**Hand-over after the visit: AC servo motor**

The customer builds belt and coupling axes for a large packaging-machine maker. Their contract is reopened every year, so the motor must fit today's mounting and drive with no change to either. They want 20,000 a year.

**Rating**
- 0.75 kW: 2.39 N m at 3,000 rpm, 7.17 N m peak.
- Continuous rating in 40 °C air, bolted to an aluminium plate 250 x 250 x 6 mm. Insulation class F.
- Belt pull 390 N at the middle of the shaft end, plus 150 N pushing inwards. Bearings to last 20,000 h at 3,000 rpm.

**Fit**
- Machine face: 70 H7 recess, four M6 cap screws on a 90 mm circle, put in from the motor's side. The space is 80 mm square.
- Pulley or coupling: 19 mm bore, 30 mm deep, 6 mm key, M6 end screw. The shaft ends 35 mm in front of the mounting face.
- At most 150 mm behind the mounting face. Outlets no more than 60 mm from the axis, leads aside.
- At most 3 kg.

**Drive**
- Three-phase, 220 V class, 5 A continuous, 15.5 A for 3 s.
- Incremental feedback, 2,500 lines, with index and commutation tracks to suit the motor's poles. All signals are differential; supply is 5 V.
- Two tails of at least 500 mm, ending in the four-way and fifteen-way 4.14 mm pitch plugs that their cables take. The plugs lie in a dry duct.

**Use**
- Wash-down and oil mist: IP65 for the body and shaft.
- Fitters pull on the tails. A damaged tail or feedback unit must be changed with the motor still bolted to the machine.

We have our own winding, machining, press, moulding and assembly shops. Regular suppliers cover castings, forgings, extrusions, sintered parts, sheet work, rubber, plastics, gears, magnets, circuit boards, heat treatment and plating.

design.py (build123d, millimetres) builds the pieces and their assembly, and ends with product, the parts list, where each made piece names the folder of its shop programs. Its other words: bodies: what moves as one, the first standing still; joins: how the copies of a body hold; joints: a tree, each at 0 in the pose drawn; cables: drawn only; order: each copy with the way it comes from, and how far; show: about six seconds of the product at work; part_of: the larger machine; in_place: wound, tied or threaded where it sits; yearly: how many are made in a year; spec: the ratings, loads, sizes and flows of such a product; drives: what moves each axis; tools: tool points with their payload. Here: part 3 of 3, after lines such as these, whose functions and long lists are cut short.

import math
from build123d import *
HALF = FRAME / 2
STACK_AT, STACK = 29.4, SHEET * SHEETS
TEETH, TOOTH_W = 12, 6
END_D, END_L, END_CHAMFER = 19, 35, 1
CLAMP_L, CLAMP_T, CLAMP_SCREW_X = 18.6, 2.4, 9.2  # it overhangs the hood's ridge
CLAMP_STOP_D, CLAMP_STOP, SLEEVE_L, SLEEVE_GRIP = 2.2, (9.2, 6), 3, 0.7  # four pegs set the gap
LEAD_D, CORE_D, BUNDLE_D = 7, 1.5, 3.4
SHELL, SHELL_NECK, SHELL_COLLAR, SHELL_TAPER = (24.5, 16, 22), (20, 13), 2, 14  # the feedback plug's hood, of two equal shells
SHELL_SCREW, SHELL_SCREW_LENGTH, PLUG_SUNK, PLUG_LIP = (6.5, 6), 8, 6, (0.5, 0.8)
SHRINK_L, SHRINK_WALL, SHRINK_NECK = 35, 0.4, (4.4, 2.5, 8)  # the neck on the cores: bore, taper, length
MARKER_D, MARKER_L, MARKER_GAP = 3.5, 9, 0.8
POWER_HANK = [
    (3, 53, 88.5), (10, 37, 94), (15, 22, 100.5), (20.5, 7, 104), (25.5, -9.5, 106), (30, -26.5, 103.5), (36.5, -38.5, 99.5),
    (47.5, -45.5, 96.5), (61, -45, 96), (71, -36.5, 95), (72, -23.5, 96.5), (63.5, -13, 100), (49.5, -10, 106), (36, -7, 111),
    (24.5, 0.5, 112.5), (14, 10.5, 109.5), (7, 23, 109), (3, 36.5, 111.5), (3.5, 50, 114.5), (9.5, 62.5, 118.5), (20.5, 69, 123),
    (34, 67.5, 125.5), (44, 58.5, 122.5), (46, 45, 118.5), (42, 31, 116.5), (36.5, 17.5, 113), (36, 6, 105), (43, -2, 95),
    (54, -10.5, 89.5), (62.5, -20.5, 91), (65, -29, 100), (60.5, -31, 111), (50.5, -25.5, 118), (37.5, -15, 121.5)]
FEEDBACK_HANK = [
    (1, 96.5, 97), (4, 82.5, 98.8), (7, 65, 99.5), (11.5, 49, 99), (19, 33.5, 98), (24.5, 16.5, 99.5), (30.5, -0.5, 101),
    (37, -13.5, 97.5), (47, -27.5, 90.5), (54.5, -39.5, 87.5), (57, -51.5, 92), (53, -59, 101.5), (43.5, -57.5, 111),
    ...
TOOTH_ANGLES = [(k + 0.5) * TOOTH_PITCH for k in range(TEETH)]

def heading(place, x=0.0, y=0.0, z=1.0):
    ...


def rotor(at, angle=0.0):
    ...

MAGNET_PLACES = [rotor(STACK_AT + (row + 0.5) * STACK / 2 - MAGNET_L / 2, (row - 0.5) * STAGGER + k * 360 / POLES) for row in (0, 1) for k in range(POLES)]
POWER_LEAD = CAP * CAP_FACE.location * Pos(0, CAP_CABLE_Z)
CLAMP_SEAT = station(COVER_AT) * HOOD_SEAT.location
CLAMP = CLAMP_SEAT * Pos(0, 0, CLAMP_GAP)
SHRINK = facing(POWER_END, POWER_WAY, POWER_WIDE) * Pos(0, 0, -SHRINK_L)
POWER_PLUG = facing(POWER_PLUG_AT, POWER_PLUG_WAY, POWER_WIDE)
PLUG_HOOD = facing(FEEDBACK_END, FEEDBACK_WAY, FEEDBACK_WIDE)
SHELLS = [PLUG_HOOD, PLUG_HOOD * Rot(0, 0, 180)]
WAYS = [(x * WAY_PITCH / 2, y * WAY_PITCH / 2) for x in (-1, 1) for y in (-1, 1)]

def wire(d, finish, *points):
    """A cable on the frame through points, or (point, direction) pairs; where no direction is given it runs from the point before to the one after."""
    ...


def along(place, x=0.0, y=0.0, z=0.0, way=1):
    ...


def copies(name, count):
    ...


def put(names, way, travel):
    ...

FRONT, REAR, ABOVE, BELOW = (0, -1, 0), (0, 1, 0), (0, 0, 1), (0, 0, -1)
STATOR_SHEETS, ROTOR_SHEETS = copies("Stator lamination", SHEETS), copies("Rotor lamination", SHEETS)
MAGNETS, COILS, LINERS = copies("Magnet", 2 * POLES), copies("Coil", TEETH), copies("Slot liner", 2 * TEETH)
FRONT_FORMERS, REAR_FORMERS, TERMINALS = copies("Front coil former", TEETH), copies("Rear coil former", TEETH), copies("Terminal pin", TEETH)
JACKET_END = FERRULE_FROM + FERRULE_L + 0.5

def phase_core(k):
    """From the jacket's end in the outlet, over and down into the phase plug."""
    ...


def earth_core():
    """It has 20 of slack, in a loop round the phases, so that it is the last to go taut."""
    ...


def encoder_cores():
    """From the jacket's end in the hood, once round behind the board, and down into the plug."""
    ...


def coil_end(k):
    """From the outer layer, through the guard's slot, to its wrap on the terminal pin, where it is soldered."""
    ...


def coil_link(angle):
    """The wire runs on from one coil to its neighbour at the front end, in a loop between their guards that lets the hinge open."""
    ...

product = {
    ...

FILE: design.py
    # Supply, from a separate servo drive, which holds the fuses, the overload protection and the stop circuit:
    #   U, V, W: 220 V class, 5 A rated, 15.5 A for 3 s; power plug, 4 x 0.75 mm2 lead with ETFE cores for 150 C, phase plug and socket, connection board, twelve coils in star.
    #     0.5 N m/A when warm, 0.48 ohm a phase cold, 8.8 A/mm2. On a plate 250 x 250 x 6 in air of 40 C the winding reaches about 120 C at rated load; class F allows 155.
    #   Earth: the same power plug and lead, to the lug on bare metal of the housing.
    #   Encoder: 5 V, 0.2 A; feedback plug, screened 7 x 2 x 0.1 mm2 lead, encoder plug and socket. A, B, Z, U, V, W return as RS-422 pairs.
    "cables": [
        wire(LEAD_D, "black rubber", along(POWER_LEAD, z=JACKET_END, way=-1), along(POWER_LEAD, z=-1, way=-1), *POWER_HANK, along(SHRINK), along(SHRINK, z=SHRINK_L)),
        *[phase_core(k) for k in range(3)],
        earth_core(),
        *[wire(CORE_D, "black plastic", *[along(SHRINK, 0.4 * x, 0.4 * y, SHRINK_L + z) for z in (0, SHRINK_NECK[2])], along(POWER_PLUG, x, y, -MARKER_L - MARKER_GAP), along(POWER_PLUG, x, y, 6)) for x, y in WAYS],
        wire(LEAD_D, "black rubber", along(CLAMP_SEAT, z=-SLEEVE_L - 2), along(CLAMP, z=CLAMP_T), *FEEDBACK_HANK, along(PLUG_HOOD), along(PLUG_HOOD, z=SHELL[2] - PLUG_SUNK)),
        encoder_cores(),
        *[coil_end(k) for k in range(TEETH)],
        *[coil_link(a) for a in TOOTH_ANGLES[::2]],
    ],
    "order": [
        put("Housing-1", ABOVE, 100),
        {"group": "stator", "steps": [
            *[put(sheet, REAR, 5) for sheet in STATOR_SHEETS],
            *[put(liners, REAR, STACK + 10) for liners in (LINERS[::2], LINERS[1::2])],
            put(FRONT_FORMERS, FRONT, 15),
            put(REAR_FORMERS, REAR, 15),
            put(TERMINALS, REAR, 15),
            {"put": COILS, "in_place": "wound"},  # with the chain opened out flat, where the needle has 2.4 between the coils at least; it is then closed and welded
            {"group": "connection board", "steps": [put("Connection board-1", REAR, 10), put("Phase socket-1", REAR, 10)]},
            put("@connection board", REAR, 15)]},
        put("@stator", FRONT, 90),  # into the hot housing, on an arbor keyed to the slots; the window leaves it 1 degree either way
        {"put": ["Stator resin-1"], "in_place": "poured"},
        {"group": "rear shield", "steps": [put("Rear shield-1", REAR, 20), put("Rear O-ring-1", FRONT, 15), put("Wave washer-1", FRONT, 20), put("Bearing O-ring-1", FRONT, 15)]},
        put("@rear shield", REAR, 30),
        put(copies("Shield screw", 4), REAR, 25),
        {"group": "rotor", "steps": [
            put("Shaft-1", REAR, 20),
            *[put(piece, REAR, 90) for piece in ("Balance ring-1", *ROTOR_SHEETS)],
            *[put(magnet, heading(place, 1, 0, 0), 10) for magnet, place in zip(MAGNETS, MAGNET_PLACES)],
            put("Balance ring-2", REAR, 40),
            {"put": ["Magnet wrap-1"], "in_place": "wound"},
            put(["Rear bearing inner ring-1", "Rear bearing outer ring-1"], REAR, 30),
            put("Bearing retainer-1", FRONT, 65),
            put(["Front bearing inner ring-1", "Front bearing outer ring-1"], FRONT, 60),
            put("Shaft circlip-1", FRONT, 45),  # in the open, over a sleeve that guards the seal's track
            {"group": "flange", "steps": [put("Front flange-1", FRONT, 20), put("Front O-ring-1", REAR, 15)]},
            put("@flange", FRONT, 65),  # warmed, so that it drops over the bearing
            put(copies("Retainer screw", 4), REAR, 15)]},
        put("@rotor", FRONT, 110),
        put(copies("Flange screw", 4), FRONT, 25),
        put("Shaft seal-1", FRONT, 45),
        put("Key-1", heading(rotor(0), 1, 0, 0), 10),
        # The power lead comes with its plug, lug, ferrule and grommet on it, and the cap drops over it.
        *[put(piece, ABOVE, 20) for piece in ("Power outlet gasket-1", "Phase plug-1", "Earth lug-1", "Earth washer-1", "Earth screw-1", "Power grommet-1", "Lead ferrule-1")],
        {"group": "power outlet", "steps": [put("Power outlet cap-1", ABOVE, 20), put(copies("Compression limiter", 2), ABOVE, 20)]},
        put("@power outlet", ABOVE, 20),
        put(copies("Power outlet screw", 2), ABOVE, 20),
        {"group": "hub", "steps": [put("Magnet hub-1", REAR, 10), put("Encoder magnet-1", REAR, 10)]},
        put("@hub", REAR, 15),
        put("Hub set screw-1", heading(rotor(0), 1, 0, 0), 10),
        put("Encoder carrier-1", REAR, 20),
        {"group": "encoder board", "steps": [put("Encoder board-1", REAR, 10), put("Encoder socket-1", REAR, 10)]},
        put("@encoder board", REAR, 10),
        put(copies("Encoder screw", 3), REAR, 25),  # direct current in the winding now holds the rotor while the sensor is zeroed
        put("Encoder plug-1", ABOVE, 10),  # it has first gone through the cover's hole end on, with its lead
        put("Cover gasket-1", REAR, 30),
        put("Encoder cover-1", REAR, 35),
        put(copies("Cover washer", 4), REAR, 10),
        put(copies("Cover screw", 4), REAR, 45),
        *[put(piece, heading(CLAMP), 15) for piece in ("Feedback outlet gasket-1", "Lead ferrule-2", "Feedback outlet plate-1", copies("Feedback outlet screw", 2))],
        put("Feedback plug-1", heading(PLUG_HOOD), 15),
        *[put(shell, heading(place, 0, 1, 0), 10) for shell, place in zip(copies("Plug hood shell", 2), SHELLS)],
        *[put(screw, heading(place, 0, 1, 0), 12) for screw, place in zip(copies("Plug hood screw", 2), SHELLS)],
        put("Shrink sleeve-1", heading(SHRINK), 40),
        *[put(marker, heading(POWER_PLUG), 15) for marker in copies("Core marker", 4)],
        put("Power plug-1", heading(POWER_PLUG), 15),
        {"put": ["Twist tie-1"], "in_place": "tied"},
    ],
    "show": [{"move": {"shaft": 90}, "seconds": 0.8}, {"move": {"shaft": 270}, "seconds": 1}, {"move": {"shaft": -180}, "seconds": 1.4},
             {"move": {"shaft": 1080}, "seconds": 3, "steady": True}],
    "spec": {
        "grams": 2500,
        "volts": 220, "watts": 750, "ip": 65,
        "mates": [["Front flange-1", "PCD 90"], ["Shaft-1", "M6"]],
        "loads": [{"on": "Shaft-1", "newtons": 390, "way": list(BELOW), "at": [0, -END_L / 2, HALF]},
                  {"on": "Shaft-1", "newtons": 150, "way": list(REAR), "at": [0, -END_L, HALF]},
                  {"joint": "shaft", "newton_metres": 7.17}],
    },
}
